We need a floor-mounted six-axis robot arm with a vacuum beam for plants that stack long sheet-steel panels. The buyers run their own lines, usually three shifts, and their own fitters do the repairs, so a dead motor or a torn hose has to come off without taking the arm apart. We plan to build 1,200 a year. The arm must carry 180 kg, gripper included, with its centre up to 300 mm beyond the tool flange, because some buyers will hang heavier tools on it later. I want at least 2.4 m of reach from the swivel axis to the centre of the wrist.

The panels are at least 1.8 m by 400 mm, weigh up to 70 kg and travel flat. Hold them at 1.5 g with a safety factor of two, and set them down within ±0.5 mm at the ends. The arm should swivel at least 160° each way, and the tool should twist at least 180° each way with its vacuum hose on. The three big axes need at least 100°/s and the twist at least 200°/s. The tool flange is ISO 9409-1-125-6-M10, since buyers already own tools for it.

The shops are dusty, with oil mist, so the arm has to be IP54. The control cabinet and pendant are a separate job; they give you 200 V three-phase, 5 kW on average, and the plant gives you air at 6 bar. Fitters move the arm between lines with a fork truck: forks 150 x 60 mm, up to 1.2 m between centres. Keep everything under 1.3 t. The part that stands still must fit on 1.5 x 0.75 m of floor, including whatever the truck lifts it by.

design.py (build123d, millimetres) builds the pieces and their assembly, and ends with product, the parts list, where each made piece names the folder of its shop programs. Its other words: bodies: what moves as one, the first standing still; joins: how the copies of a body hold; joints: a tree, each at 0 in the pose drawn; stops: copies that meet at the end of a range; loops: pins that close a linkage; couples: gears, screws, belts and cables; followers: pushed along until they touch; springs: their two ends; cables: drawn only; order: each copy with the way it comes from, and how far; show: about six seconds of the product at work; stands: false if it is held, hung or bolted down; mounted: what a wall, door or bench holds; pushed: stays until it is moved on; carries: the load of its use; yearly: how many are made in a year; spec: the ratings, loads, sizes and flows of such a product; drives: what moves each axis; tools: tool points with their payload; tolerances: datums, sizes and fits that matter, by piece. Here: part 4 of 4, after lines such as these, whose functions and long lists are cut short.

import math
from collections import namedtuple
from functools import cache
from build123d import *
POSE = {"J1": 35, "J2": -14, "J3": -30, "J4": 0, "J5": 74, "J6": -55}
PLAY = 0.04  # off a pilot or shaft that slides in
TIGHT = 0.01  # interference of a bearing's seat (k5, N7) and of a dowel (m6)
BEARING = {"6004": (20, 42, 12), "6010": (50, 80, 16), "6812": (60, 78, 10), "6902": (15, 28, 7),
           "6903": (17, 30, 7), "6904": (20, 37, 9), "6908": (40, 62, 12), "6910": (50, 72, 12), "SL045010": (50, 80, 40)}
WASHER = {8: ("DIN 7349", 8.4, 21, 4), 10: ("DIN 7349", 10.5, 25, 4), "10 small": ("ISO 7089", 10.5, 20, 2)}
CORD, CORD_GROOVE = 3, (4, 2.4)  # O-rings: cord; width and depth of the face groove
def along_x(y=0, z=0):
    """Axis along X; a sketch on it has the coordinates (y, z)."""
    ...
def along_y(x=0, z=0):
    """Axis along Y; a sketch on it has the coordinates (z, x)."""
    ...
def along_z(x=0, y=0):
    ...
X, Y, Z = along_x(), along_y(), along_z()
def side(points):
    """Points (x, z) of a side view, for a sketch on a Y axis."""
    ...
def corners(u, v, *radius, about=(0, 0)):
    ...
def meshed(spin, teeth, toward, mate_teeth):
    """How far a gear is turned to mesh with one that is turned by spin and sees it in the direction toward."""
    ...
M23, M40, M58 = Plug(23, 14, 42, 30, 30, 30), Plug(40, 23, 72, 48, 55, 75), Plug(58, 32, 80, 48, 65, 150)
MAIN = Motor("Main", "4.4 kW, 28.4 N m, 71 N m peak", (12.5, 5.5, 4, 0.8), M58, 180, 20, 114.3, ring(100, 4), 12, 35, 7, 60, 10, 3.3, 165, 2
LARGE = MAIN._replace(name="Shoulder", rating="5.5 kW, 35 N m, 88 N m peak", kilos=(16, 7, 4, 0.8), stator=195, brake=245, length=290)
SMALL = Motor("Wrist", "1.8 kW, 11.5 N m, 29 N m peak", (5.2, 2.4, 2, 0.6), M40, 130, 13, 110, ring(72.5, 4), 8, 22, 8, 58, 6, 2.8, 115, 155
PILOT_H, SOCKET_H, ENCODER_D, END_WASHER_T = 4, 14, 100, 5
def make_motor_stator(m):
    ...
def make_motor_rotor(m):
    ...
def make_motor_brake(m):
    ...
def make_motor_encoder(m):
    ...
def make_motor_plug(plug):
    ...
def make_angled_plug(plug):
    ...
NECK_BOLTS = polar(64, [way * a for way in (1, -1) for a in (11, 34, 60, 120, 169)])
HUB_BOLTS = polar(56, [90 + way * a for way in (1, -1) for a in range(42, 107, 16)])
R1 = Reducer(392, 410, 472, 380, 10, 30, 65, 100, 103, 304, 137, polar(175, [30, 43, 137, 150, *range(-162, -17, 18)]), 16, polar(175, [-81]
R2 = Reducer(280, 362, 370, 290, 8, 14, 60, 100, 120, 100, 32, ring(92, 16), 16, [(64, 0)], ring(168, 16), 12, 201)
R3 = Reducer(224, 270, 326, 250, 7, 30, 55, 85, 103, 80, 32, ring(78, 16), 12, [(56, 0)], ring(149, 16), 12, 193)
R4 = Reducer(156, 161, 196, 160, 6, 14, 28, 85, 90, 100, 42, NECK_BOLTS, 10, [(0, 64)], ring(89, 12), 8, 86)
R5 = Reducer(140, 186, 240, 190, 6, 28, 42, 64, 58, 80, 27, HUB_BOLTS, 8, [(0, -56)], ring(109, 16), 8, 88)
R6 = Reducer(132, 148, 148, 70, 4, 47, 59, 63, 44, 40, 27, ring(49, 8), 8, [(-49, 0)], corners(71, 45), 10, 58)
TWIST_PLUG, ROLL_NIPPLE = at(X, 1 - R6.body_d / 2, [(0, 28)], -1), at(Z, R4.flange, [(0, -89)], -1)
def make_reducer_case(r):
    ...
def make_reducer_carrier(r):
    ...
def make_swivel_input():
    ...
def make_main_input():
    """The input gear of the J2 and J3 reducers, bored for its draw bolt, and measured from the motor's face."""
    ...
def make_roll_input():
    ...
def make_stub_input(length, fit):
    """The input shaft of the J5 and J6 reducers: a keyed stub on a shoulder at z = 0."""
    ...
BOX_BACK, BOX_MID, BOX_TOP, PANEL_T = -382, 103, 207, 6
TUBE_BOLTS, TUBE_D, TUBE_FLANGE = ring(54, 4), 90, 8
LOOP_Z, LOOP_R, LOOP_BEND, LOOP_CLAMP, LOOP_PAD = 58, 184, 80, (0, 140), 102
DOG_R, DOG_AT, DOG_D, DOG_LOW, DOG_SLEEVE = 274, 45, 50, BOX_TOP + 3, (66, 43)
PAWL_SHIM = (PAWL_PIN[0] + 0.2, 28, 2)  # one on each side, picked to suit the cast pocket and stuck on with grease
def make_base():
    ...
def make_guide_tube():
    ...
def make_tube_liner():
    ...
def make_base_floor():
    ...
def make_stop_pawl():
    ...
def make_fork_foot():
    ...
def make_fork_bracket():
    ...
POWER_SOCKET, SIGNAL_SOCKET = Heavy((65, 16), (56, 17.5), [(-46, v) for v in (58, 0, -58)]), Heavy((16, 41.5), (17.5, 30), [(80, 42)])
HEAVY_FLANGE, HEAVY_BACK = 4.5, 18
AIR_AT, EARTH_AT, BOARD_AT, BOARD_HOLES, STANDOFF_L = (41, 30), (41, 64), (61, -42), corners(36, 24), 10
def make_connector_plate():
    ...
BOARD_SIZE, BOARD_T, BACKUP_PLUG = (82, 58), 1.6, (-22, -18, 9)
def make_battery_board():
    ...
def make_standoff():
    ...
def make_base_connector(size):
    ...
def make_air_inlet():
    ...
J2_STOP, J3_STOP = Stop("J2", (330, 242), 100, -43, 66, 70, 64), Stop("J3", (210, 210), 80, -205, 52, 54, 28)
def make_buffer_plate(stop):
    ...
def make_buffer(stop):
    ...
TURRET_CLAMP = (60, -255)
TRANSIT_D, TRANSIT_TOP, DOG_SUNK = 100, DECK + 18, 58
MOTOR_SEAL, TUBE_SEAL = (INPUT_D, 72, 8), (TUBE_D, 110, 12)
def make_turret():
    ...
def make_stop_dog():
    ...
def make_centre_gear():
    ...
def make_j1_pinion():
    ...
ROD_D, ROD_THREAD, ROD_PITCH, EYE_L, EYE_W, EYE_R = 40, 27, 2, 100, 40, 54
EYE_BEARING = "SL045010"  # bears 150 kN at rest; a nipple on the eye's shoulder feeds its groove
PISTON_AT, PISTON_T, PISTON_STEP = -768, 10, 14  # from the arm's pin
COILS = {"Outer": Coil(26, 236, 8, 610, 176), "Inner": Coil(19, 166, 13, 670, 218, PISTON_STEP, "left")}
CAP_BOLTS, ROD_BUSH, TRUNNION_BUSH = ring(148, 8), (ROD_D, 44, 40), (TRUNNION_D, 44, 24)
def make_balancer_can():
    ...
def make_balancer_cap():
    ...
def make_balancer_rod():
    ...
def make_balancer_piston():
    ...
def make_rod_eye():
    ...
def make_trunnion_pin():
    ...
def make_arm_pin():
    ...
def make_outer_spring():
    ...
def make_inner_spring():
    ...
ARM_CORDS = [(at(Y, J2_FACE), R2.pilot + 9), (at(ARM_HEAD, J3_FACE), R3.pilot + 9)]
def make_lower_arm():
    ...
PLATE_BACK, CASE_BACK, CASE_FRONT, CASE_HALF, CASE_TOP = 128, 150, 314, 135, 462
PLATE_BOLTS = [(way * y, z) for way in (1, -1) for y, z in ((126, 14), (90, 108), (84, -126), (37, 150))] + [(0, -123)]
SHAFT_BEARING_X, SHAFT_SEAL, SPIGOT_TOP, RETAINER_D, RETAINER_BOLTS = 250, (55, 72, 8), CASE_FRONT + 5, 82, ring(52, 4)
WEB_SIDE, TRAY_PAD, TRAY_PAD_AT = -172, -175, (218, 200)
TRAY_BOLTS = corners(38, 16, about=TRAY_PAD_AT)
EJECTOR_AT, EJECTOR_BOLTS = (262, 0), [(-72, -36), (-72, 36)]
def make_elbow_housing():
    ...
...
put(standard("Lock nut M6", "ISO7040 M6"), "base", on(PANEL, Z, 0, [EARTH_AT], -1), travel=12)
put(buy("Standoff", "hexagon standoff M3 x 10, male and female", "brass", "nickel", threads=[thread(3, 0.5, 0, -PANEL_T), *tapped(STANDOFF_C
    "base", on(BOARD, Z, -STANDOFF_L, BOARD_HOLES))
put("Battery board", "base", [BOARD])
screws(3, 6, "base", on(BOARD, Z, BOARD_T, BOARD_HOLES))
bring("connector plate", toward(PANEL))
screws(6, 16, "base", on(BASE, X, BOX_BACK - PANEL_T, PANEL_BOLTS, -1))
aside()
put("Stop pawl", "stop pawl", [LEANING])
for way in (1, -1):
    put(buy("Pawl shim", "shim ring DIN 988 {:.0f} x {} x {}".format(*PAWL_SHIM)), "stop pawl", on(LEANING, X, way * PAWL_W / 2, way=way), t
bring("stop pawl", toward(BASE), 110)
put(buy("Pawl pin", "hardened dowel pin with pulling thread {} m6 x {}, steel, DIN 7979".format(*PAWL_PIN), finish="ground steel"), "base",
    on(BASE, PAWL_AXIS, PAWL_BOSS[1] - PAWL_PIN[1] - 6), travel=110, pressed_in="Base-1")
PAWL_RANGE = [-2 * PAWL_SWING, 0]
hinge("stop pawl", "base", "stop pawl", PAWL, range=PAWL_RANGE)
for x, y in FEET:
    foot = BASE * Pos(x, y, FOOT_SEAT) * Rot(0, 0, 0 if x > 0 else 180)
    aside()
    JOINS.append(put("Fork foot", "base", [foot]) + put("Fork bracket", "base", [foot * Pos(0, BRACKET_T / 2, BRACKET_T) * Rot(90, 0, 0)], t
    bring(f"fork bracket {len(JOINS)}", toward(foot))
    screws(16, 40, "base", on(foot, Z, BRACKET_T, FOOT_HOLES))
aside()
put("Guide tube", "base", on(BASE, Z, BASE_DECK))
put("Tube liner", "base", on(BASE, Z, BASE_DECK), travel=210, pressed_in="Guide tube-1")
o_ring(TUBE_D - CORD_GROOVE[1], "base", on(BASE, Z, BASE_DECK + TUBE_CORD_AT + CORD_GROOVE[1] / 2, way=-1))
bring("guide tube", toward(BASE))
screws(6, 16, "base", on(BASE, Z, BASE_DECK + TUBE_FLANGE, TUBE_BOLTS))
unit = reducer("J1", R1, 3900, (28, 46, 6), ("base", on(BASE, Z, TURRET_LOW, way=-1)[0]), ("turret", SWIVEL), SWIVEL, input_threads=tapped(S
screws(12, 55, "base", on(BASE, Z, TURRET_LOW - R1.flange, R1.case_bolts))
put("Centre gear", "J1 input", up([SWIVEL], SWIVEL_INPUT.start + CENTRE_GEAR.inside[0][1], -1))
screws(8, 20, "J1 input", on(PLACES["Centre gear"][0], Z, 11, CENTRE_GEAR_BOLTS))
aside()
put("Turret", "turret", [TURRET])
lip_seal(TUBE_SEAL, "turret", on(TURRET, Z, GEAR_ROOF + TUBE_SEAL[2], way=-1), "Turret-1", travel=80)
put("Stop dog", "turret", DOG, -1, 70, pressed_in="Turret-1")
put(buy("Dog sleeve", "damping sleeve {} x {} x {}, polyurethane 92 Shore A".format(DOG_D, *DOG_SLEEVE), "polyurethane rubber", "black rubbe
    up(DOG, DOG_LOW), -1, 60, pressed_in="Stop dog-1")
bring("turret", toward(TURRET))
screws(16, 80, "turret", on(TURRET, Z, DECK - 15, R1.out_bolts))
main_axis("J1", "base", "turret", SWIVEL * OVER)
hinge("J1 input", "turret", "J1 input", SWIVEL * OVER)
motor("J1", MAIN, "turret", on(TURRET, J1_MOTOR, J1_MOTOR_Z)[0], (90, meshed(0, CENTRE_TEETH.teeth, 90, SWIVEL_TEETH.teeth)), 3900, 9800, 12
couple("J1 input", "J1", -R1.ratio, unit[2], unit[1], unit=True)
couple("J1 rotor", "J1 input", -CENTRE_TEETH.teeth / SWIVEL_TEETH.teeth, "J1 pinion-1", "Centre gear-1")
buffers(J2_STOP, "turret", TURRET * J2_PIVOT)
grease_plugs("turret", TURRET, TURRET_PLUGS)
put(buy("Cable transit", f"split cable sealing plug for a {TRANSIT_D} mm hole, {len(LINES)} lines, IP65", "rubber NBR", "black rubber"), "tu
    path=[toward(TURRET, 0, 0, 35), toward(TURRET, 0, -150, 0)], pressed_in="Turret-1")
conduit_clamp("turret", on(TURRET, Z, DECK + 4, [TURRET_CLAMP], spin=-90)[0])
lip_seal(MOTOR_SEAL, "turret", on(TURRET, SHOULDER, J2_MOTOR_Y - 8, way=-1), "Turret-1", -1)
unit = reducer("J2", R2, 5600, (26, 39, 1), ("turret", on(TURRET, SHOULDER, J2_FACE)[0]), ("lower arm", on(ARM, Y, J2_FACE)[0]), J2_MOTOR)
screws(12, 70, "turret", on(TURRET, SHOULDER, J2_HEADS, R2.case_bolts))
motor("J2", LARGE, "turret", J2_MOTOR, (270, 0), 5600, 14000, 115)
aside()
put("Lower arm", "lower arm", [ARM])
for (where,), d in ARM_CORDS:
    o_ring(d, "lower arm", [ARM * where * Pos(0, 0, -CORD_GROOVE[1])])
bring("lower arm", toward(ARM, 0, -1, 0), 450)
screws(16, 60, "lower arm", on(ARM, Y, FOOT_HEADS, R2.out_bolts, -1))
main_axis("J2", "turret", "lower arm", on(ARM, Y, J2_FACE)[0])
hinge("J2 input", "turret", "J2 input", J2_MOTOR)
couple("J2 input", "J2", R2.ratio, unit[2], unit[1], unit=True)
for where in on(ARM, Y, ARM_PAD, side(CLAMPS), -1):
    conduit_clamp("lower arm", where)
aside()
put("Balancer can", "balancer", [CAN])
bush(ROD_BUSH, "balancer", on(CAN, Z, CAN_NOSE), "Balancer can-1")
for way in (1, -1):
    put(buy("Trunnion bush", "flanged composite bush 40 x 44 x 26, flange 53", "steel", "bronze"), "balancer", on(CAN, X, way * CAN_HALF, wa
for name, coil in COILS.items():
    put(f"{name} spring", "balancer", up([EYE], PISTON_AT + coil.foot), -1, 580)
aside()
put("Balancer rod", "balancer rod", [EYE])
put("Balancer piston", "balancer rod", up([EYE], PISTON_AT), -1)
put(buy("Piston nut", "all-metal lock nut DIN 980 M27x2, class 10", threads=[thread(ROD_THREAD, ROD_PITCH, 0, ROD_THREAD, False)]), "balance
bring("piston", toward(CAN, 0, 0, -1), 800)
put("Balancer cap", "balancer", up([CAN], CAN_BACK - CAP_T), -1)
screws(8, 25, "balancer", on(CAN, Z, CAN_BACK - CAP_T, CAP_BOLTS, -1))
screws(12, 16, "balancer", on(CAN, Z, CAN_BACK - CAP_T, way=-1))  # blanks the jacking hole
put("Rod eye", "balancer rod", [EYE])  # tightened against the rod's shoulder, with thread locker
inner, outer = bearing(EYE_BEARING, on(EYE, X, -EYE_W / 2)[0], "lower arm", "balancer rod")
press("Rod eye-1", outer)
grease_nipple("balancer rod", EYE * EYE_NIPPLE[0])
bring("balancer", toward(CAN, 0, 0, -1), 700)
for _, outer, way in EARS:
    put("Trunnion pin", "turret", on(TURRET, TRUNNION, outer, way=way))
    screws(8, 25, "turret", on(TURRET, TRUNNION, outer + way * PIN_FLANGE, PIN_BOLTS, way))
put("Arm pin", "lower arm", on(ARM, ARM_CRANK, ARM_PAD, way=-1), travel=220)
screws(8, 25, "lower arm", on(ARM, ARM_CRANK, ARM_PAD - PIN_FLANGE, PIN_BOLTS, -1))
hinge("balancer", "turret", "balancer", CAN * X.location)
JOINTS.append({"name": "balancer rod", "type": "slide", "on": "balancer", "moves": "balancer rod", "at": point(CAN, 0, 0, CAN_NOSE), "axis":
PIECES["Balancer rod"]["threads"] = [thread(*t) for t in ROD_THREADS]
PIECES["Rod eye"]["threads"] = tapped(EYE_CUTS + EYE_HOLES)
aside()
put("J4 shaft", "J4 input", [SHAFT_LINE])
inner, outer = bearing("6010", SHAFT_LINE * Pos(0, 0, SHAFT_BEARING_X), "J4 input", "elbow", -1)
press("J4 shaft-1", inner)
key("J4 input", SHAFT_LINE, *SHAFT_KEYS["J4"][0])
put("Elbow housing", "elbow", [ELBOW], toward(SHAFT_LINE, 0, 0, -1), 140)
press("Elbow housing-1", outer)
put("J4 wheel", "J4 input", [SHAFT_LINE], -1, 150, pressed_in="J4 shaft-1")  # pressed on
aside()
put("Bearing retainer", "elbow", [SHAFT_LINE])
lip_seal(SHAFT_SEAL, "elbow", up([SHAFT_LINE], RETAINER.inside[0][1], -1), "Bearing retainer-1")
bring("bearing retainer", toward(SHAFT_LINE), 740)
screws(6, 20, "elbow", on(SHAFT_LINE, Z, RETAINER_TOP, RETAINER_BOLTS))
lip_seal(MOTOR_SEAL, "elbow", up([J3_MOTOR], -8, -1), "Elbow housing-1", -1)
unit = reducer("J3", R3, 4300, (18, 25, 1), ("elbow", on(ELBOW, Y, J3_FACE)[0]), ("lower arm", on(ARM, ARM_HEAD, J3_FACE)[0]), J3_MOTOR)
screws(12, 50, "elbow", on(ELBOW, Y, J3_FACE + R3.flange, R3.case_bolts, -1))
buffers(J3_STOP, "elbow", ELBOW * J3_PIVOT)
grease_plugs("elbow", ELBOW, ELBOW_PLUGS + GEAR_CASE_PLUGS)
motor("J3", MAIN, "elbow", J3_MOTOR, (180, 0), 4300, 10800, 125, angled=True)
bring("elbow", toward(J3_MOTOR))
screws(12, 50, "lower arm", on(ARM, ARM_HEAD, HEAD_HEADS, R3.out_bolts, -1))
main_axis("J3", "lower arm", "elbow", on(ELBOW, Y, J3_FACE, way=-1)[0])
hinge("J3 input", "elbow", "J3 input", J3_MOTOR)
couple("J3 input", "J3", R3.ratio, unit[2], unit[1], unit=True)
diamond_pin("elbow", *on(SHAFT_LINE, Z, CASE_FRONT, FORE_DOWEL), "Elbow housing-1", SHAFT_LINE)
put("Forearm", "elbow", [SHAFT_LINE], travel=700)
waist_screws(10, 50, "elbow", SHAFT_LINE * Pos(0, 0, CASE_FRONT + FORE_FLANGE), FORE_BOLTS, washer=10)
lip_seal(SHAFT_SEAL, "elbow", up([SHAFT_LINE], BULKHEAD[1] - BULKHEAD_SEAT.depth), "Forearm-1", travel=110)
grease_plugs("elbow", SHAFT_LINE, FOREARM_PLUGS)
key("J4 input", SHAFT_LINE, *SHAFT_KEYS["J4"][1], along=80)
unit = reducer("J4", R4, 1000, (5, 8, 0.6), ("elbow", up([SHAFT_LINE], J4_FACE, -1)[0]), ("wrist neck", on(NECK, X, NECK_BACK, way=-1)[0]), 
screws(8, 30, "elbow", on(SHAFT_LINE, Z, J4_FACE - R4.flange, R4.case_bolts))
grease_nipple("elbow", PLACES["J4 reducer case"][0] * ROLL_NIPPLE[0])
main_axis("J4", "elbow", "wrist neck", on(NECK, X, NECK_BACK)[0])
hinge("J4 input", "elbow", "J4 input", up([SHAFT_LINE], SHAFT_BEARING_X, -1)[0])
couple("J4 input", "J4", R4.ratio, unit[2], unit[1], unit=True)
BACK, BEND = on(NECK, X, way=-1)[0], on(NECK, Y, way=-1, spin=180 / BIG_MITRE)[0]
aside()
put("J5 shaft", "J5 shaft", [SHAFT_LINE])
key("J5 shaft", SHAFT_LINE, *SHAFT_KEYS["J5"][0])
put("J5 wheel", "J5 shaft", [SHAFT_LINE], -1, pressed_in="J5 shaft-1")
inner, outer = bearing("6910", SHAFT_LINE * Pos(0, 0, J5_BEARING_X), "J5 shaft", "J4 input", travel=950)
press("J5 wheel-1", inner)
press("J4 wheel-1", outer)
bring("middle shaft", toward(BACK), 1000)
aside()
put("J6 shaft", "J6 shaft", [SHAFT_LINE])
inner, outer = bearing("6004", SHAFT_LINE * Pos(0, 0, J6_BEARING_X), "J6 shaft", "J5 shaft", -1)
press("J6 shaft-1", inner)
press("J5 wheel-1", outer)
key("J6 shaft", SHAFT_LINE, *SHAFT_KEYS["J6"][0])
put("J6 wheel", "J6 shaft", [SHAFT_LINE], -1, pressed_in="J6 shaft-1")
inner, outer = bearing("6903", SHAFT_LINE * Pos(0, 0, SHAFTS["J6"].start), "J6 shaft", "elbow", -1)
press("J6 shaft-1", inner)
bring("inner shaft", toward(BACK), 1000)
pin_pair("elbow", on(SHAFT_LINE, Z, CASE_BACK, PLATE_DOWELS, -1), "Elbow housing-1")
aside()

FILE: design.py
put("Motor plate", "elbow", up([SHAFT_LINE], PLATE_BACK))
put(buy("Wave washer", f"wave spring washer for a 30 mm bearing, {WAVE_D} x {WAVE_BORE} x {WAVE_T}, 45 N", "spring steel", flexible=True), "elbow",
    up([SHAFT_LINE], CASE_BACK - PLATE_SEAT), travel=20)
bring("motor plate", toward(BACK), 40)
screws(8, 30, "elbow", on(SHAFT_LINE, Z, PLATE_BACK + PLATE_HEADS, PLATE_BOLTS, -1))

# Wrist neck with the nested mitre pairs; it slides onto the two splines, which stand out of the roll reducer
aside()
put("Wrist neck", "wrist neck", [NECK])
diamond_pin("wrist neck", *on(NECK, Y, J5_FACE, R5.out_dowel, -1), "Wrist neck-1", NECK)
put("Neck shim", "wrist neck", up([BACK], CARTRIDGE_FLANGE - SHIM_T))
aside()
put("Neck cartridge", "wrist neck", [BACK])
for z, way in ((NECK_CARTRIDGE.start, -1), (NECK_CARTRIDGE.inside[1][1], 1)):
    inner, outer = bearing("6908", BACK * Pos(0, 0, z), "J5 shaft", "wrist neck", way)
    press("Bend pinion-1", inner)
    press("Neck cartridge-1", outer)
put("Bend pinion", "J5 shaft", [BACK], -1, 130)
circlip(40, "J5 shaft", BACK * Pos(0, 0, BEND_PINION.grooves[0][1]), 80)
for z, way in ((TWIST_PINION.outside[0][1], -1), (BEND_PINION.inside[1][1], 1)):
    inner, outer = bearing("6902", BACK * Pos(0, 0, z), "J6 shaft", "J5 shaft", way)
    press("Twist pinion-1", inner)
    press("Bend pinion-1", outer)
put("Twist pinion", "J6 shaft", [BACK], -1, 130)
circlip(15, "J6 shaft", BACK * Pos(0, 0, TWIST_PINION.grooves[0][1]), 80)
bring("neck cartridge", toward(BACK), 180)
screws(4, 12, "wrist neck", on(BACK, Z, CARTRIDGE_HEADS, CARTRIDGE_BOLTS))
grease_plugs("wrist neck", NECK, NECK_PLUG)
bring("wrist neck", toward(SHAFT_LINE))
# A long straight key passes the hub to all ten screws while its two ends are still empty
waist_screws(10, 35, "wrist neck", on(NECK, X, NECK_BACK + NECK_FLANGE)[0], NECK_BOLTS, washer="10 small")
put("Bend wheel", "J5 input", [BEND])
inner, outer = bearing("6010", BEND * Pos(0, 0, BEND_WHEEL.outside[0][1]), "J5 input", "wrist neck")
press("Bend wheel-1", inner)
press("Wrist neck-1", outer)
UPPER_CROSS = cross_shaft("J6 upper cross shaft", "wrist neck", NECK * Y.location, 0)

# Wrist motors
# Each of these two shafts has one end in the elbow and one in the neck, and is hinged on one of them
hinge("J5 shaft", "wrist neck", "J5 shaft", BACK)
hinge("J6 shaft", "elbow", "J6 shaft", up([SHAFT_LINE], CASE_BACK, -1)[0])
# The wrist is coupled: the J5 motor also follows J4, and the J6 motor J4 and J5; each couple follows one joint only
for axis, turned_by, ratings, more in (("J4", 0, (1000, 2400, 182), {}), ("J5", 180, (1000, 2400, 175), {"with": "J4"}), ("J6", 0, (620, 1500, 265), {"with": "J5"})):
    big, small = WHEEL_TEETH[axis].teeth, PINION_TEETH[axis].teeth
    motor(axis, SMALL, "elbow", on(SHAFT_LINE, Z, PLATE_BACK, [MOTOR_AT[axis]], -1)[0], (turned_by, -meshed(0, big, MOTOR_ANGLE[axis], small)), *ratings, PINION_TEETH[axis], **more)

# Round cheek with the bend reducer
aside()
put("Round cheek", "wrist fork", [FORK])
unit = reducer("J5", R5, 1000, (8, 5.5, 0.3), ("wrist fork", on(FORK, Y, J5_FACE, way=-1)[0]), ("wrist neck", on(NECK, Y, J5_FACE, way=-1)[0]),
               up([BEND], BEND_WHEEL.outside[-1][1], -1)[0])
screws(8, 30, "wrist fork", on(FORK, Y, J5_FACE - R5.flange, R5.case_bolts))
pin_pair("wrist fork", on(FORK, Y, YOKE_RIGHT, TONGUE_DOWELS), "Round cheek-1")
bring("round cheek", toward(BEND))
screws(8, 25, "wrist neck", on(NECK, Y, J5_FACE + HUB_FLANGE, HUB_BOLTS))
main_axis("J5", "wrist neck", "wrist fork", FORK * Y.location)
hinge("J5 input", "wrist neck", "J5 input", BEND)
couple("J5 input", "J5", R5.ratio, unit[2], unit[0], unit=True)
couple("J5 shaft", "J5 input", -1, "Bend pinion-1", "Bend wheel-1")

# Yoke, gear cheek and twist reducer
IDLER_SPIN = meshed(90 - POSE["J5"], CHEEK_TEETH.teeth, 180, CHEEK_TEETH.teeth)
LOWER_SPIN = meshed(IDLER_SPIN, CHEEK_TEETH.teeth, 180, CHEEK_TEETH.teeth)
LEFT, IDLE = toward(FORK, 0, 1, 0), on(FORK, IDLER, spin=IDLER_SPIN)[0]
aside()
put("Wrist yoke", "wrist fork", [FORK])
LOWER_CROSS = cross_shaft("J6 lower cross shaft", "wrist fork", FORK * LOWER.location, LOWER_SPIN)
o_ring(CROSS_NOSE - CORD_GROOVE[1], "wrist fork", on(FORK, LOWER, CROSS_CORD_AT - CORD_GROOVE[1] / 2))
bring("yoke", path=[toward(FORK, 0, 12, 0), toward(FORK, 0, 0, -120)])
screws(12, 35, "wrist fork", on(FORK, Y, TONGUE_HEADS, TONGUE_BOLTS, -1))
aside()
put("Gear cheek", "wrist fork", [FORK])
inner, outer = bearing("6812", on(FORK, Y, CHEEK_GEAR.start - BEARING["6812"][2])[0], "wrist neck", "wrist fork", -1)
press("Cross cartridge-1", inner)
press("Gear cheek-1", outer)
lip_seal(CHEEK_SEAL, "wrist fork", on(FORK, Y, YOKE_LEFT + 0.5), "Gear cheek-1", -1)
put("Idler pin", "wrist fork", [IDLE], pressed_in="Gear cheek-1")
bring("gear cheek", LEFT)
screws(8, 45, "wrist fork", on(FORK, Y, CHEEK_HEADS, CHEEK_BOLTS))
for body, where in (("J6 upper cross shaft", UPPER_CROSS), ("J6 lower cross shaft", LOWER_CROSS)):
    key(body, where, *CROSS_KEY, along=40)
    put("Cheek gear", body, [where])
    circlip(20, body, where * Pos(0, 0, CHEEK_TEETH.high))
aside()
put("Idler gear", "J6 idler", [IDLE])
for z, way in ((CHEEK_TEETH.low, -1), (IDLER_RIB[1], 1)):
    inner, outer = bearing("6902", IDLE * Pos(0, 0, z), "wrist fork", "J6 idler", way)
    press("Idler pin-1", inner)
    press("Idler gear-1", outer)
bring("idler", LEFT)
circlip(15, "wrist fork", IDLE * Pos(0, 0, IDLER_TOP))
put("Cheek cover", "wrist fork", [FORK], LEFT)
screws(6, 16, "wrist fork", on(FORK, Y, COVER_HEADS, COVER_BOLTS))
TWIST, = on(FORK, Z, -2 * CHEEK_STEP, way=-1, spin=LOWER_SPIN)
aside()
unit = reducer("J6", R6, 620, (4, 3.2, 0.2), ("wrist fork", on(FORK, Z, J6_FACE)[0]), ("tool", TOOL * Pos(0, 0, FLANGE_T)), up([TWIST], TWIST_WHEEL.outside[-1][1], -1)[0])
put("Twist wheel", "J6 input", [TWIST], -1, pressed_in=unit[2])  # shrunk on over its key at 140 C, so no force passes the unit's bearings
bring("twist reducer", toward(TWIST))
screws(10, 25, "wrist fork", on(FORK, Z, J6_FACE + R6.flange, R6.case_bolts, -1))
# Grease goes in at the round cheek and out at the neck's nose; in at the twist reducer and out at the yoke and the cheek cover
grease_plugs("wrist fork", FORK, CUP_PLUG + COVER_PLUG + YOKE_PLUG)
grease_plugs("wrist fork", PLACES["J6 reducer case"][0], TWIST_PLUG)
DOWN = toward(TOOL, 0, 0, -1)
aside()
put("Tool flange", "tool", [TOOL])
for where in on(TOOL, Z, FLANGE_T, R6.out_dowel) + on(TOOL, Z, 0, TOOL_DOWEL, -1):
    diamond_pin("tool", where, "Tool flange-1", TOOL)
bring("tool flange", DOWN)
screws(8, 25, "tool", on(TOOL, Z, 9, R6.out_bolts, -1))
main_axis("J6", "wrist fork", "tool", TOOL * OVER)
hinge("J6 input", "wrist fork", "J6 input", TWIST)
hinge("J6 idler", "wrist fork", "J6 idler", IDLE)
couple("J6 input", "J6", R6.ratio, unit[2], unit[1], unit=True)
couple("J6 lower cross shaft", "J6 input", -1, "Cross mitre-2", "Twist wheel-1")
couple("J6 idler", "J6 lower cross shaft", -1, "Idler gear-1", "Cheek gear-2")
couple("J6 upper cross shaft", "J6 idler", -1, "Cheek gear-1", "Idler gear-1")
couple("J6 shaft", "J6 upper cross shaft", -1, "Twist pinion-1", "Cross mitre-1")
for axis, line in (("J4", "J4 input"), ("J5", "J5 shaft"), ("J6", "J6 shaft")):
    couple(f"{axis} rotor", line, -WHEEL_TEETH[axis].teeth / PINION_TEETH[axis].teeth, f"{axis} pinion-1", f"{axis} wheel-1")

# Harness tray, vacuum unit and hose clips
aside()
put("Harness tray", "elbow", [ELBOW])
conduit_clamp("elbow", on(ELBOW, Z, TRAY_LOW + TRAY_T, [TRAY_CLAMP], spin=90)[0])
lock_nuts("elbow", on(ELBOW, Z, TRAY_LOW, TRAY_CLAMP_BOLTS, -1))
bring("tray", toward(ELBOW, 0, 0, 1))
screws(8, 25, "elbow", on(ELBOW, Y, TRAY_PAD - TRAY_T, side(TRAY_BOLTS), -1))
put(buy("Vacuum unit", "vacuum ejector unit, 6 bar, with 24 V 3 W latching valves, check valve, filter and vacuum switch", "aluminium", "grey paint", grams=2800),
    "elbow", on(ELBOW, Z, CASE_TOP, [EJECTOR_AT]))
screws(6, 16, "elbow", on(ELBOW, along_z(*EJECTOR_AT), CASE_TOP + 5, EJECTOR_BOLTS))
CLIPS = [on(SHAFT_LINE, along_y(*FORE_CLIP), FORE_CLIP_UP)[0], on(FORK, along_y(*FORK_CLIP), COVER_TOP, spin=100)[0]]
for body, where in zip(("elbow", "wrist fork"), CLIPS):
    put(buy("Hose clip", "hose clip 16 mm with foot", "PA6", "black plastic"), body, [where])
    screws(6, 16, body, up([where], 5))

# Vacuum beam: fourteen cups hold 2.4 kN, which is a panel of 80 kg at 1.5 g with a safety factor of two
aside()
put("Tool adapter", "tool", [TOOL])
dowels("tool", on(TOOL, Z, -ADAPTER_L, SPOOL_DOWELS, -1), "Tool adapter-1")
bring("adapter", DOWN)
screws(10, 30, "tool", on(TOOL, Z, -ADAPTER_FLANGE, TOOL_BOLTS, -1))
put("Beam plate", "tool", up([TOOL], RAIL_TOP), DOWN)
screws(8, 30, "tool", washers(8, "tool", on(TOOL, Z, RAIL_TOP + SPOOL_HEADS, SPOOL_BOLTS, -1)))
for row, stations in enumerate((STATIONS[:CUPS_A_ROW], STATIONS[CUPS_A_ROW:])):
    middle = stations[CUPS_A_ROW // 2]
    aside()
    put("Rail", "tool", [middle * Pos(0, RAIL_Y, RAIL_MID)])
    put(buy("Slot nut", "T-slot nut for profile, slot 8, 2 x M6", finish="zinc steel", threads=tapped(SLOT_NUT_CUTS)), "tool",
        [nut for s in stations for nut in on(s, Y, RAIL_FACE - SLOT_LIP, [(RAIL_MID - RAIL_H / 4, 0), (RAIL_MID + RAIL_H / 4, 0)])]
        + on(middle, Z, RAIL_TOP - SLOT_LIP, RAIL_NUTS[:2], spin=90), toward(middle, 1, 0, 0), RAIL_L)
    put("Cup bracket", "tool", stations, toward(middle, 0, 1, 0))
    screws(6, 16, "tool", [bolt for s in stations for bolt in on(s, Y, RAIL_FACE + ANGLE_T, side(ANGLE_BOLTS))])
    bring(f"rail {row + 1}", DOWN)
waist_screws(6, 16, "tool", TOOL * Pos(0, 0, RAIL_TOP + ANGLE_T), RAIL_BOLTS, sunk=TOP_T - ANGLE_T)
# The straps' screws are tightened to 15 N m only: 11 kN each, and 80 MPa in the strap
screws(8, 110, "tool", on(TOOL, Z, -ADAPTER_L, corners(STRAP_X, STRAP_Y)))
put("Beam strap", "tool", on(TOOL, Z, RAIL_TOP - RAIL_H - STRAP_T, [(-STRAP_X, 0), (STRAP_X, 0)]), DOWN)
lock_nuts("tool", on(TOOL, Z, RAIL_TOP - RAIL_H - STRAP_T, corners(STRAP_X, STRAP_Y), -1))
TUBE_CLIP, = on(TOOL, Z, -ADAPTER_L, [BEAM_CLIP], spin=-90)
put(buy("Tube clip", "hose clip 8 mm with foot", "PA6", "black plastic"), "tool", [TUBE_CLIP], travel=30)
screws(6, 16, "tool", up([TUBE_CLIP], 5))
put("Plunger sleeve", "tool", CUPS, DOWN)
for height, way in zip(ANGLE_ARM, (-1, 1)):
    put(standard("Plunger nut", "ISO4035 M16x1.5"), "tool", up(CUPS, height, way), travel=30)
put("Plunger spring", "tool", up(CUPS, STEM_FOOT), DOWN)
put("Plunger stem", PLUNGERS, CUPS, DOWN)
put(buy("Tube fitting", "push-in pneumatic fitting M8x1 female, 8 mm tube, straight", "brass", "nickel", threads=[thread(8, 1, 0, 12, False)]), PLUNGERS, up(CUPS, SLEEVE_TOP), travel=30)
CUP_SOLD_AS = "vacuum suction cup 80 mm, flat, nitrile, G1/4 male, 170 N"
step(place(buy("Cup fitting", CUP_SOLD_AS, "brass", "nickel", threads=[thread(13.16, 1.337, 0, 9.5)]), PLUNGERS, up(CUPS, CUP_SEAT))
     + place(buy("Suction cup", CUP_SOLD_AS, "nitrile rubber", "black rubber", flexible=True), PLUNGERS, up(CUPS, CUP_SEAT)), DOWN)
PIECES["Plunger sleeve"]["threads"] = [thread(*SLEEVE_THREAD)]
PIECES["Plunger stem"]["threads"] = [thread(*STEM_THREAD), *tapped(STEM_CUTS)]
JOINTS += [{"name": name, "type": "slide", "on": "tool", "moves": name, "at": point(cup, 0, 0, SLEEVE_LOW), "axis": toward(cup), "range": [0, PLUNGER_STROKE]}
           for name, cup in zip(PLUNGERS, CUPS)]

# ================================================================ cables and tubes
# Supply, from the controller's cabinet through the four base connectors and the air inlet:
#   200 V 3~ from six servo amplifiers behind the cabinet's breaker, 5 kVA on average:
#     J2 42 A (110 A peak), J1 and J3 33 A (84 A peak), J4, J5 and J6 17 A (42 A peak)
#   24 V 6 A from the brake output: one pair to each motor's brake, 1 A on J1 to J3 and 0.5 A on J4 to J6
#   5 V 1.2 A from the axis board, and one serial pair, to each of the six absolute encoders
#   3.6 V 0.3 mA from the battery board, which keeps the encoders' turn counts while the cabinet is off
#   24 V 0.5 A from the user outputs to the vacuum unit's two valves; its vacuum switch goes to a user input
#   air at 6 bar to the vacuum unit; earth to the stud on the connector plate
# The harness is made up in one piece, with no joint between the base's inserts and the motors' plugs. Each motor has a power cable
# (three phases, earth, brake pair; 90 C) and an encoder cable (supply, serial pair, battery, thermal protector). Bundled at 40 C they bear:
#   J2         16 mm2, 50 A; plug M58 150 A; lower base connector, 200 A contacts
#   J1, J3     10 mm2, 38 A; plug M58 150 A; middle base connector, 100 A contacts
#   J4 to J6    4 mm2, 22 A; plug M40 75 A; upper base connector, 70 A contacts, and all six brake pairs
# The amplifiers end a peak after 3 s. The earth cores bond every motor's frame, and with them the turret and the upper arm.
# The stop buttons and the gate switch open the cabinet's two contactors, which cut the 200 V and the brakes' 24 V.
FRAMES = {"base": BASE, "turret": TURRET, "lower arm": ARM, "elbow": ELBOW, "wrist fork": FORK, "tool": TOOL}
CABLES = []


def via(body, *spots):
    """Points of a cable in a link's frame; three more numbers fix its direction there."""
    frame = FRAMES[body]
    return [[body, point(frame, *p[:3]), toward(frame, *p[3:]) if p[3:] else None] for p in spots]


def leaves(body, mouth):
    return [[body, point(mouth), toward(mouth)]]


def enters(body, mouth):
    return leaves(body, mouth * OVER)


def clipped(body, clip, eye, way):
    return [leaves(body, on(clip, along_x(*eye), way * x, way=way)[0])[0] for x in (-18, 18)]


def cable(d, *runs):
    through = [spot for run in runs for spot in run]
    for before, here, after in zip(through, through[1:], through[2:]):
        legs = [(Vector(b[1]) - Vector(a[1])).normalized() for a, b in ((before, here), (here, after))]
        here[2] = here[2] or list((legs[0] + legs[1]).normalized())
    CABLES.append({"d": d, "finish": "black rubber", "through": through})


EJECTOR_PLACE, = PLACES["Vacuum unit"]
LEADS["air"], VACUUM_PORT = on(EJECTOR_PLACE, X, PORT_TIP, EJECTOR_PORTS)
LEADS["valves"], = on(EJECTOR_PLACE, X, -PORT_TIP, [EJECTOR_PLUG], -1)
BOTTOM, MIDDLE, UPPER, SIGNALS = up(PLACES["Base connector"] + PLACES["Signal connector"], -HEAVY_BACK, -1)
# Where each line starts, and its way through the base, over the turret and over the elbow
WAYS = {
    "J2 power": (BOTTOM * Pos(36, 0), [(-271, 19, 43), (-113, 132, 44)], [(46, 38, 449), (68, 65, 535), (73, 202, 628)]),
    "J1 power": (MIDDLE * Pos(40, 0), [(-260, 28, 93), (-174, 82, 83)], [(-45, 58, 436), (-162, 213, 490), (-164, 393, 489), (-63, 431, 479)]),
    "J2 encoder": (SIGNALS * Pos(-8, -21), [(-247, 66, 40), (-155, 110, 28)], [(44, 25, 401), (105, 153, 477), (151, 313, 611)]),
    "J1 encoder": (SIGNALS * Pos(-8, 7), [(-247, 77, 89), (-138, 107, 95)], [(-43, 31, 406), (-99, 155, 462), (-44, 321, 539)]),
    "J3 power": (MIDDLE * Pos(-4, 0), [(-272, -22, 99), (-153, 72, 77)], [(-32, -148, 187), (-58, 200, 145), (-14, 328, 37), (1, 302, -76), (1, 200, -135)]),
    "J4 power": (UPPER * Pos(-34, 0), [(-241, -27, 78), (-124, 64, 57)], [(-39, -203, 199), (-114, -70, 248), (-120, 136, 325), (-17, 210, 373)]),
    "J5 power": (UPPER * Pos(-16, 0), [(-260, 8, 92), (-162, 66, 51)], [(32, -301, 207)]),
    "J6 power": (UPPER * Pos(18, 0), [(-247, 12, 55), (-165, 43, 74)], [(-55, -202, 190), (-103, -2, 168), (-105, 215, 180), (-14, 280, 223)]),
    "J3 encoder": (SIGNALS * Pos(8, 7), [(-247, 74, 81), (-158, 89, 101)],
                   [(-63, -192, 212), (-118, -59, 205), (-101, 195, 180), (55, 324, 147), (87, 361, 31), (47, 277, -39)]),
    "J4 encoder": (SIGNALS * Pos(-8, -7), [(-245, 73, 60), (-137, 82, 58)], [(-54, -192, 214), (-151, 3, 301), (-91, 143, 364)]),
    "J5 encoder": (SIGNALS * Pos(8, -21), [(-242, 41, 59), (-172, 38, 48)], [(16, -245, 206)]),
    "J6 encoder": (SIGNALS * Pos(-8, 21), [(-240, 62, 108), (-145, 58, 98)], [(-71, -183, 180), (-157, 108, 213), (-92, 211, 235)]),
    "valves": (SIGNALS * Pos(8, -7), [(-217, 81, 82), (-170, 54, 31)], [(51, -262, 221), (78, -172, 322), (114, -95, 462)]),
    "air": (up(PLACES["Air inlet"], -20, -1)[0], [(-236, 71, 69), (-147, 106, 59)],
            [(68, -260, 236), (117, -173, 351), (158, -151, 464), (239, -152, 521), (335, -137, 544), (402, -49, 532)])}
LOOP_CURL = (LOOP_R ** 2 - LOOP_BEND ** 2) / (2 * LOOP_R)
LOOP_JOINS = math.degrees(math.atan2(LOOP_CURL, LOOP_BEND))
LOOP = [BASE * Pos(-LOOP_BEND, 0, LOOP_Z + LOOP_BEND) * Rot(0, angle, 0) * Pos(LOOP_BEND, 0) for angle in range(0, 91, 30)]

for radius, angle, count in ((LOOP_CURL, 90 + LOOP_JOINS, 6), (LOOP_R, 180 - LOOP_JOINS, 3), (LOOP_CLAMP[1], 90, 2)):
    LOOP += [LOOP[-1] * Pos(0, -radius) * Rot(-angle * (k + 1) / count, 0, 0) * Pos(0, radius) for k in range(count)]
LOOP += [PLACES["Harness clamp"][0] * Rot(0, 90, 0) * Pos(0, 0, z) for z in (17, -17)]
CONDUIT_ENDS = [on(PLACES["Conduit clamp"][k], along_x(0, CLAMP_UP), x)[0] for k, x in ((0, -18), (-1, 18))]
for name, (start, in_base, onward) in WAYS.items():
    d, x, y = LINES[name]
    slack = [spot for section in reversed(LOOP) for spot in leaves("base", section * Pos(x, y))]
    riser = leaves("base", start) + via("base", *in_base) + slack + via("turret", *((x, y, TRANSIT_TOP + z, 0, 0, 1) for z in (-22, 6)))
    if name[:2] in ("J1", "J2"):
        cable(d, riser, via("turret", *onward), enters("turret", LEADS[name]))
    else:
        into, out_of = (end * Pos(way * x, y - LOOM_AT[1], 0) for end, way in zip(CONDUIT_ENDS, (1, -1)))
        cable(d, riser, via("turret", (x + TURRET_CLAMP[0] / 3, -70, 440 + y)), leaves("turret", into))
        cable(d, leaves("elbow", out_of), via("elbow", *onward), enters("elbow", LEADS[name]))
cable(4, leaves("base", BOARD * Pos(*BACKUP_PLUG)), via("base", (-327, 64, 103)), enters("base", SIGNALS * Pos(8, 21)))
cable(7, leaves("base", on(PANEL, Z, PANEL_T - 16, [EARTH_AT], -1)[0]), via("base", (-314, 18, 57), (-314, -23, 60)), enters("base", BOTTOM))  # earth

# The conduit has a loop at the shoulder and one at the elbow
GRIPS = [clipped(body, clamp, (0, CLAMP_UP), 1) for body, clamp in zip(("turret", "lower arm", "lower arm", "elbow"), PLACES["Conduit clamp"])]
cable(CONDUIT_D, GRIPS[0], via("turret", (170, -510, 435), (315, -550, 655)), *GRIPS[1:3],
      via("lower arm", (-24, -414, 879), (110, -520, 1112), (127, -475, 1264)), GRIPS[3])

# The vacuum tube runs in a sleeve as far as the wrist, then to four manifolds over the beam.
# Its two loops are long enough for the whole range of J4, J5 and J6.
SLEEVE_END = via("wrist fork", (95, 120, -155, 10, -1, -2))
cable(HOSE_D, leaves("elbow", VACUUM_PORT), via("elbow", (536, 50, 467)), clipped("elbow", CLIPS[0], CLIP_EYE[HOSE_D], 1),
      via("elbow", (910, 40, 465), (1030, 135, 395)), via("wrist fork", (-40, 215, 20), (-125, 215, -50), (-90, 150, -95)),
      clipped("wrist fork", CLIPS[1], CLIP_EYE[HOSE_D], 1), SLEEVE_END)
MANIFOLDS = [TOOL * where for where in (Pos(-600, 0, -68), Pos(-130, 0, -68), Pos(160, 40, -85) * Rot(0, 0, 90), Pos(600, 0, -68))]
PORTS = [{way: on(where, X, way * MANIFOLD_L / 2, [(k * MANIFOLD_STEP, 0) for k in (0, 1, -1)], way) for way in (1, -1)} for where in MANIFOLDS]
# The manifolds hang in their stiff tubes, and count as part of the tool
put(buy("Tube manifold", "push-in manifold, six 8 mm ports, for vacuum", "PBT-GF30", "light grey plastic"), "tool", MANIFOLDS, toward(TOOL, 0, 1, 0))
for k, way in ((0, -1), (2, -1), (3, 1)):
    put(buy("Port plug", "blanking plug for 8 mm push-in port", "PBT-GF30", "light grey plastic"), "tool", PORTS[k][way][:1], travel=20, pressed_in=f"Tube manifold-{k + 1}")
cable(TUBE_OD, SLEEVE_END, via("tool", (150, -120, 58), (96, -262, 17), (98, -240, -47)),
      clipped("tool", TUBE_CLIP, CLIP_EYE[TUBE_OD], -1), enters("tool", PORTS[2][-1][1]))
for start, way, end in ((PORTS[0][1][0], [(-365, 0, -42)], PORTS[1][-1][0]), (PORTS[1][1][0], [(0, 80, -79), (106, 120, -79)], PORTS[2][1][1]),
                        (PORTS[2][1][0], [(200, 108, -52), (400, 0, -42)], PORTS[3][-1][0])):
    cable(TUBE_OD, leaves("tool", start), via("tool", *way), enters("tool", end))
for body, cup in zip(PLUNGERS, CUPS):
    x, y, _ = (TOOL.inverse() * cup).position
    row = round(y / CUP_ROW)
    manifold, way, port = ((0, -1, row), (0, 1, row), (1, -1, row), (1, 1, row), (2, row, -1), (3, -1, row), (3, 1, row))[round(x / CUP_PITCH) + CUPS_A_ROW // 2]
    bend = via("tool", (212, row * 126, -85)) if manifold == 2 else []
    cable(TUBE_OD, leaves("tool", PORTS[manifold][way][port]), bend, enters(body, cup * Pos(0, 0, SLEEVE_TOP + 25)))


def copies(name, piece):
    return [where * piece for where in PLACES[name]]


if __name__ == "__main__":
    assembly = Compound(children=[
        *copies("Base", make_base()),  # Base
        *copies("Base floor", make_base_floor()),  # Base floor
        *copies("Stop pawl", make_stop_pawl()),  # Stop pawl
        *copies("Fork foot", make_fork_foot()),  # Fork foot
        *copies("Fork bracket", make_fork_bracket()),  # Fork bracket
        *copies("Connector plate", make_connector_plate()),  # Connector plate
        *copies("Battery board", make_battery_board()),  # Battery board
        *copies("Guide tube", make_guide_tube()),  # Guide tube
        *copies("Tube liner", make_tube_liner()),  # Tube liner
        *copies("Centre gear", make_centre_gear()),  # Centre gear
        *copies("Turret", make_turret()),  # Turret
        *copies("Stop dog", make_stop_dog()),  # Stop dog
        *copies("J1 pinion", make_j1_pinion()),  # J1 pinion
        *copies("Lower arm", make_lower_arm()),  # Lower arm
        *copies("Balancer can", make_balancer_can()),  # Balancer can
        *copies("Outer spring", make_outer_spring()),  # Outer spring
        *copies("Inner spring", make_inner_spring()),  # Inner spring
        *copies("Balancer rod", make_balancer_rod()),  # Balancer rod
        *copies("Balancer piston", make_balancer_piston()),  # Balancer piston
        *copies("Balancer cap", make_balancer_cap()),  # Balancer cap
        *copies("Rod eye", make_rod_eye()),  # Rod eye
        *copies("Trunnion pin", make_trunnion_pin()),  # Trunnion pin
        *copies("Arm pin", make_arm_pin()),  # Arm pin
        *copies("Elbow housing", make_elbow_housing()),  # Elbow housing
        *copies("J4 shaft", make_j4_shaft()),  # J4 shaft
        *copies("Bearing retainer", make_bearing_retainer()),  # Bearing retainer
        *copies("J4 wheel", make_j4_wheel()),  # J4 wheel
        *copies("Forearm", make_forearm()),  # Forearm
        *copies("Wrist neck", make_wrist_neck()),  # Wrist neck
        *copies("Neck shim", make_neck_shim()),  # Neck shim
        *copies("Neck cartridge", make_neck_cartridge()),  # Neck cartridge
        *copies("Bend pinion", make_bend_pinion()),  # Bend pinion
        *copies("Twist pinion", make_twist_pinion()),  # Twist pinion
        *copies("Bend wheel", make_bend_wheel()),  # Bend wheel
        *copies("Cross shim", make_cross_shim()),  # Cross shim
        *copies("Cross cartridge", make_cross_cartridge()),  # Cross cartridge
        *copies("Cross mitre", make_cross_mitre()),  # Cross mitre
        *copies("J5 shaft", make_j5_shaft()),  # J5 shaft
        *copies("J5 wheel", make_j5_wheel()),  # J5 wheel
        *copies("J6 shaft", make_j6_shaft()),  # J6 shaft
        *copies("J6 wheel", make_j6_wheel()),  # J6 wheel
        *copies("Motor plate", make_motor_plate()),  # Motor plate
        *copies("J4 pinion", make_j4_pinion()),  # J4 pinion
        *copies("J5 pinion", make_j5_pinion()),  # J5 pinion
        *copies("J6 pinion", make_j6_pinion()),  # J6 pinion
        *copies("Round cheek", make_round_cheek()),  # Round cheek
        *copies("Wrist yoke", make_wrist_yoke()),  # Wrist yoke
        *copies("Gear cheek", make_gear_cheek()),  # Gear cheek
        *copies("Idler pin", make_idler_pin()),  # Idler pin
        *copies("Cheek gear", make_cheek_gear()),  # Cheek gear
        *copies("Idler gear", make_idler_gear()),  # Idler gear
        *copies("Cheek cover", make_cheek_cover()),  # Cheek cover
        *copies("Twist wheel", make_twist_wheel()),  # Twist wheel
        *copies("Tool flange", make_tool_flange()),  # Tool flange
        *copies("Harness tray", make_harness_tray()),  # Harness tray
        *copies("Tool adapter", make_tool_adapter()),  # Tool adapter
        *copies("Beam plate", make_beam_plate()),  # Beam plate
        *copies("Rail", make_rail()),  # Rail
        *copies("Cup bracket", make_cup_bracket()),  # Cup bracket
        *copies("Beam strap", make_beam_strap()),  # Beam strap
        *copies("Plunger sleeve", make_plunger_sleeve()),  # Plunger sleeve
        *copies("Plunger spring", make_plunger_spring()),  # Plunger spring
        *copies("Plunger stem", make_plunger_stem()),  # Plunger stem
        *copies("Base connector", make_base_connector(POWER_SOCKET)),  # Base connector
        *copies("Signal connector", make_base_connector(SIGNAL_SOCKET)),  # Signal connector
        *copies("Air inlet", make_air_inlet()),  # Air inlet
        *copies("Bulkhead nut", make_nut(16, 24, 8)),  # Bulkhead nut
        *copies("Lock nut M6", make_lock_nut(6, 10, 5.2, 7)),  # Lock nut M6
        *copies("Standoff", make_standoff()),  # Standoff
        *copies("O-ring 85", make_o_ring(TUBE_D - CORD_GROOVE[1])),  # O-ring 85
        *copies("O-ring 382", make_o_ring(R1.spigot_d + 4.5)),  # O-ring 382
        *copies("J1 reducer case", make_reducer_case(R1)),  # J1 reducer case
        *copies("J1 reducer carrier", make_reducer_carrier(R1)),  # J1 reducer carrier
        *copies("J1 reducer input", make_swivel_input()),  # J1 reducer input
        *copies("Dowel", make_dowel()),  # Dowel
        *copies("Diamond pin", make_diamond_pin()),  # Diamond pin
        *copies("Lip seal 90x110", make_lip_seal(*TUBE_SEAL)),  # Lip seal 90x110
        *copies("O-ring 121", make_o_ring(MAIN.pilot + 10)),  # O-ring 121
        *copies("Main motor stator", make_motor_stator(MAIN)),  # Main motor stator
        *copies("Main motor rotor", make_motor_rotor(MAIN)),  # Main motor rotor
        *copies("Main motor brake", make_motor_brake(MAIN)),  # Main motor brake
        *copies("Main motor encoder", make_motor_encoder(MAIN)),  # Main motor encoder
        *copies("Main shaft washer", make_sleeve(8.4, MAIN.shaft + 10, END_WASHER_T)),  # Main shaft washer
        *copies("Straight plug M58", make_motor_plug(M58)),  # Straight plug M58
        *copies("Straight plug M40", make_motor_plug(M40)),  # Straight plug M40
        *copies("Straight plug M23", make_motor_plug(M23)),  # Straight plug M23
        *copies("J2 buffer plate", make_buffer_plate(J2_STOP)),  # J2 buffer plate
        *copies("J2 buffer", make_buffer(J2_STOP)),  # J2 buffer
        *copies("J3 buffer plate", make_buffer_plate(J3_STOP)),  # J3 buffer plate
        *copies("J3 buffer", make_buffer(J3_STOP)),  # J3 buffer
        *copies("Grease plug", make_grease_plug()),  # Grease plug
        *copies("Cable transit", make_cable_transit()),  # Cable transit
        *copies("Harness clamp", make_harness_clamp()),  # Harness clamp
        *copies("Pawl shim", make_sleeve(*PAWL_SHIM)),  # Pawl shim
        *copies("Pawl pin", make_pawl_pin()),  # Pawl pin
        *copies("Dog sleeve", make_sleeve(DOG_D - 0.5, *DOG_SLEEVE)),  # Dog sleeve
        *copies("Washer 8", make_sleeve(*WASHER[8][1:])),  # Washer 8
        *copies("Washer 10", make_sleeve(*WASHER[10][1:])),  # Washer 10
        *copies("Washer 10 small", make_sleeve(*WASHER["10 small"][1:])),  # Washer 10 small
        *copies("Lip seal 50x72", make_lip_seal(*MOTOR_SEAL)),  # Lip seal 50x72
        *copies("O-ring 292", make_o_ring(R2.spigot_d + 4.5)),  # O-ring 292
        *copies("J2 reducer case", make_reducer_case(R2)),  # J2 reducer case
        *copies("J2 reducer carrier", make_reducer_carrier(R2)),  # J2 reducer carrier
        *copies("J2 reducer input", make_main_input()),  # J2 reducer input
        *copies("Shoulder motor stator", make_motor_stator(LARGE)),  # Shoulder motor stator
        *copies("Shoulder motor rotor", make_motor_rotor(LARGE)),  # Shoulder motor rotor
        *copies("Shoulder motor brake", make_motor_brake(LARGE)),  # Shoulder motor brake
        *copies("Shoulder motor encoder", make_motor_encoder(LARGE)),  # Shoulder motor encoder
        *copies("O-ring 106", make_o_ring(ARM_CORDS[0][1])),  # O-ring 106
        *copies("O-ring 86", make_o_ring(ARM_CORDS[1][1])),  # O-ring 86
        *copies("Conduit clamp", make_conduit_clamp()),  # Conduit clamp
        *copies("Bush 40x40", make_sleeve(*ROD_BUSH)),  # Bush 40x40
        *copies("Trunnion bush", make_flanged_bush(*TRUNNION_BUSH)),  # Trunnion bush
        *copies("Piston nut", make_nut(ROD_THREAD, 41, ROD_THREAD)),  # Piston nut
        *copies("Bearing SL045010 inner ring", make_inner_ring(EYE_BEARING)),  # Bearing SL045010 inner ring
        *copies("Bearing SL045010 outer ring", make_outer_ring(EYE_BEARING)),  # Bearing SL045010 outer ring
        *copies("Grease nipple", make_grease_nipple()),  # Grease nipple
        *copies("O-ring 252", make_o_ring(R3.spigot_d + 4.5)),  # O-ring 252
        *copies("J3 reducer case", make_reducer_case(R3)),  # J3 reducer case
        *copies("J3 reducer carrier", make_reducer_carrier(R3)),  # J3 reducer carrier
        *copies("J3 reducer input", make_main_input()),  # J3 reducer input
        *copies("Angled plug M58", make_angled_plug(M58)),  # Angled plug M58
        *copies("Angled plug M23", make_angled_plug(M23)),  # Angled plug M23
        *copies("Key", make_key()),  # Key
        *copies("Lip seal 55x72", make_lip_seal(*SHAFT_SEAL)),  # Lip seal 55x72
        *copies("Wave washer", make_wave_washer()),  # Wave washer
        *copies("O-ring 162", make_o_ring(R4.spigot_d + 4.5)),  # O-ring 162
        *copies("J4 reducer case", make_reducer_case(R4)),  # J4 reducer case
        *copies("J4 reducer carrier", make_reducer_carrier(R4)),  # J4 reducer carrier
        *copies("J4 reducer input", make_roll_input()),  # J4 reducer input
        *copies("Bearing 6908 inner ring", make_inner_ring("6908")),  # Bearing 6908 inner ring
        *copies("Bearing 6908 outer ring", make_outer_ring("6908")),  # Bearing 6908 outer ring
        *copies("Circlip 40", make_circlip(40)),  # Circlip 40
        *copies("Bearing 6902 inner ring", make_inner_ring("6902")),  # Bearing 6902 inner ring
        *copies("Bearing 6902 outer ring", make_outer_ring("6902")),  # Bearing 6902 outer ring
        *copies("Circlip 15", make_circlip(15)),  # Circlip 15
        *copies("Bearing 6010 inner ring", make_inner_ring("6010")),  # Bearing 6010 inner ring
        *copies("Bearing 6010 outer ring", make_outer_ring("6010")),  # Bearing 6010 outer ring
        *copies("Bearing 6904 inner ring", make_inner_ring("6904")),  # Bearing 6904 inner ring
        *copies("Bearing 6904 outer ring", make_outer_ring("6904")),  # Bearing 6904 outer ring
        *copies("Bearing 6910 inner ring", make_inner_ring("6910")),  # Bearing 6910 inner ring
        *copies("Bearing 6910 outer ring", make_outer_ring("6910")),  # Bearing 6910 outer ring
        *copies("Bearing 6004 inner ring", make_inner_ring("6004")),  # Bearing 6004 inner ring
        *copies("Bearing 6004 outer ring", make_outer_ring("6004")),  # Bearing 6004 outer ring
        *copies("Bearing 6903 inner ring", make_inner_ring("6903")),  # Bearing 6903 inner ring
        *copies("Bearing 6903 outer ring", make_outer_ring("6903")),  # Bearing 6903 outer ring
        *copies("O-ring 117", make_o_ring(SMALL.pilot + 10)),  # O-ring 117
        *copies("Wrist motor stator", make_motor_stator(SMALL)),  # Wrist motor stator

        *copies("Wrist motor rotor", make_motor_rotor(SMALL)),  # Wrist motor rotor
        *copies("Wrist motor brake", make_motor_brake(SMALL)),  # Wrist motor brake
        *copies("Wrist motor encoder", make_motor_encoder(SMALL)),  # Wrist motor encoder
        *copies("Wrist shaft washer", make_sleeve(8.4, SMALL.shaft + 10, END_WASHER_T)),  # Wrist shaft washer
        *copies("O-ring 192", make_o_ring(R5.spigot_d + 4.5)),  # O-ring 192
        *copies("J5 reducer case", make_reducer_case(R5)),  # J5 reducer case
        *copies("J5 reducer carrier", make_reducer_carrier(R5)),  # J5 reducer carrier
        *copies("J5 reducer input", make_stub_input(59, -PLAY / 2)),  # J5 reducer input
        *copies("Bearing 6812 inner ring", make_inner_ring("6812")),  # Bearing 6812 inner ring
        *copies("Bearing 6812 outer ring", make_outer_ring("6812")),  # Bearing 6812 outer ring
        *copies("Lip seal 60x80", make_lip_seal(*CHEEK_SEAL)),  # Lip seal 60x80
        *copies("O-ring 55", make_o_ring(CROSS_NOSE - CORD_GROOVE[1])),  # O-ring 55
        *copies("Circlip 20", make_circlip(20)),  # Circlip 20
        *copies("O-ring 72", make_o_ring(R6.spigot_d + 4.5)),  # O-ring 72
        *copies("J6 reducer case", make_reducer_case(R6)),  # J6 reducer case
        *copies("J6 reducer carrier", make_reducer_carrier(R6)),  # J6 reducer carrier
        *copies("J6 reducer input", make_stub_input(45, TIGHT)),  # J6 reducer input
        *copies("Vacuum unit", make_vacuum_unit()),  # Vacuum unit
        *copies("Hose clip", make_clip(HOSE_D)),  # Hose clip
        *copies("Slot nut", make_slot_nut()),  # Slot nut
        *copies("Lock nut M8", make_lock_nut(8, 13, 6, 8)),  # Lock nut M8
        *copies("Tube clip", make_clip(TUBE_OD)),  # Tube clip
        *copies("Plunger nut", make_nut(16, 24, 8)),  # Plunger nut
        *copies("Tube fitting", make_tube_fitting()),  # Tube fitting
        *copies("Cup fitting", make_cup_fitting()),  # Cup fitting
        *copies("Suction cup", make_suction_cup()),  # Suction cup
        *copies("Tube manifold", make_tube_manifold()),  # Tube manifold
        *copies("Port plug", make_port_plug()),  # Port plug
        *copies("Screw M3x6", make_screw(3, 6)),  # Screw M3x6
        *copies("Screw M4x10", make_screw(4, 10)),  # Screw M4x10
        *copies("Screw M4x12", make_screw(4, 12)),  # Screw M4x12
        *copies("Screw M6x16", make_screw(6, 16)),  # Screw M6x16
        *copies("Screw M6x20", make_screw(6, 20)),  # Screw M6x20
        *copies("Screw M8x20", make_screw(8, 20)),  # Screw M8x20
        *copies("Screw M8x25", make_screw(8, 25)),  # Screw M8x25
        *copies("Screw M8x30", make_screw(8, 30)),  # Screw M8x30
        *copies("Screw M8x40", make_screw(8, 40)),  # Screw M8x40
        *copies("Screw M8x45", make_screw(8, 45)),  # Screw M8x45
        *copies("Screw M8x80", make_screw(8, 80)),  # Screw M8x80
        *copies("Screw M8x110", make_screw(8, 110)),  # Screw M8x110
        *copies("Screw M10x25", make_screw(10, 25)),  # Screw M10x25
        *copies("Screw M10x30", make_screw(10, 30)),  # Screw M10x30
        *copies("Screw M10x35", make_screw(10, 35)),  # Screw M10x35
        *copies("Screw M10x50", make_screw(10, 50)),  # Screw M10x50
        *copies("Screw M12x16", make_screw(12, 16)),  # Screw M12x16
        *copies("Screw M12x35", make_screw(12, 35)),  # Screw M12x35
        *copies("Screw M12x50", make_screw(12, 50)),  # Screw M12x50
        *copies("Screw M12x55", make_screw(12, 55)),  # Screw M12x55
        *copies("Screw M12x70", make_screw(12, 70)),  # Screw M12x70
        *copies("Screw M16x40", make_screw(16, 40)),  # Screw M16x40
        *copies("Screw M16x60", make_screw(16, 60)),  # Screw M16x60
        *copies("Screw M16x80", make_screw(16, 80)),  # Screw M16x80
    ])

product = {
    "name": "Six-axis 180 kg handling robot with vacuum beam",
    "yearly": 1200,
    "pieces": PIECES, "bodies": BODIES, "joins": JOINS, "joints": JOINTS, "couples": COUPLES, "drives": DRIVES, "cables": CABLES, "order": BENCH[0],
    "stops": [{"joint": "stop pawl", "at": end, "between": ["Stop pawl-1", "Base-1"]} for end in PAWL_RANGE],
    "followers": [{"joint": "stop pawl", "between": ["Stop pawl-1", "Dog sleeve-1"], "pushed": True}],
    "loops": [{"between": ["balancer rod", "lower arm"], "at": point(EYE), "axis": toward(EYE, 1, 0, 0)}],
    "springs": [{"copy": f"{name} spring-1", "from": ["balancer", point(CAN, 0, 0, coil.seat)], "to": ["balancer rod", point(EYE, 0, 0, PISTON_AT + coil.foot)]}
                for name, coil in COILS.items()]
    + [{"copy": f"Plunger spring-{k + 1}", "from": ["tool", point(cup, 0, 0, SLEEVE_LOW)], "to": [PLUNGERS[k], point(cup, 0, 0, STEM_FOOT)]} for k, cup in enumerate(CUPS)],
    "tools": [{"on": "Tool flange-1", "at": point(TOOL), "payload_kg": 180}],
    "carries": [{"on": ["Tool flange-1"], "newtons": 1770}],
    "stands": False, "mounted": ["Base-1"],
    # Both dowels under the adapter bear torque and stay round: with the plate screwed on, the reamer is run through it into the adapter
    "tolerances": {"together": [["Tool adapter", "Beam plate"]]},
    "show": [{"move": {"J2": 8, "J3": -9, "J5": -17}, "seconds": 1},
             {"move": dict.fromkeys(PLUNGERS, 6), "seconds": 0.3},
             {"move": {"J2": 0, "J3": 16, "J5": 16, **dict.fromkeys(PLUNGERS, 0)}, "seconds": 1},
             {"move": {"J1": -90, "J2": 25, "J3": 25, "J5": 0, "J6": -35}, "seconds": 1.4},
             {"move": {"J2": 70, "J3": 45, "J4": 25, "J5": -60}, "seconds": 1.3},
             {"move": dict.fromkeys(POSE, 0), "seconds": 1.8}],
    # 970 kg for the arm, and an estimated 15 kg for the beam and 20 kg for the fork brackets
    "spec": {"grams": 1005000, "volts": 200, "watts": 5000, "ip": 54, "mates": [["Tool flange-1", "PCD 125"]],
             "flows": [{"of": "air", "bar": 0.6, "in": point(CUPS[0], 0, 0, CUP_SEAT - 12), "out": point(CUPS[0], 0, 0, SLEEVE_TOP + 22), "bore": 3.5}]},
}
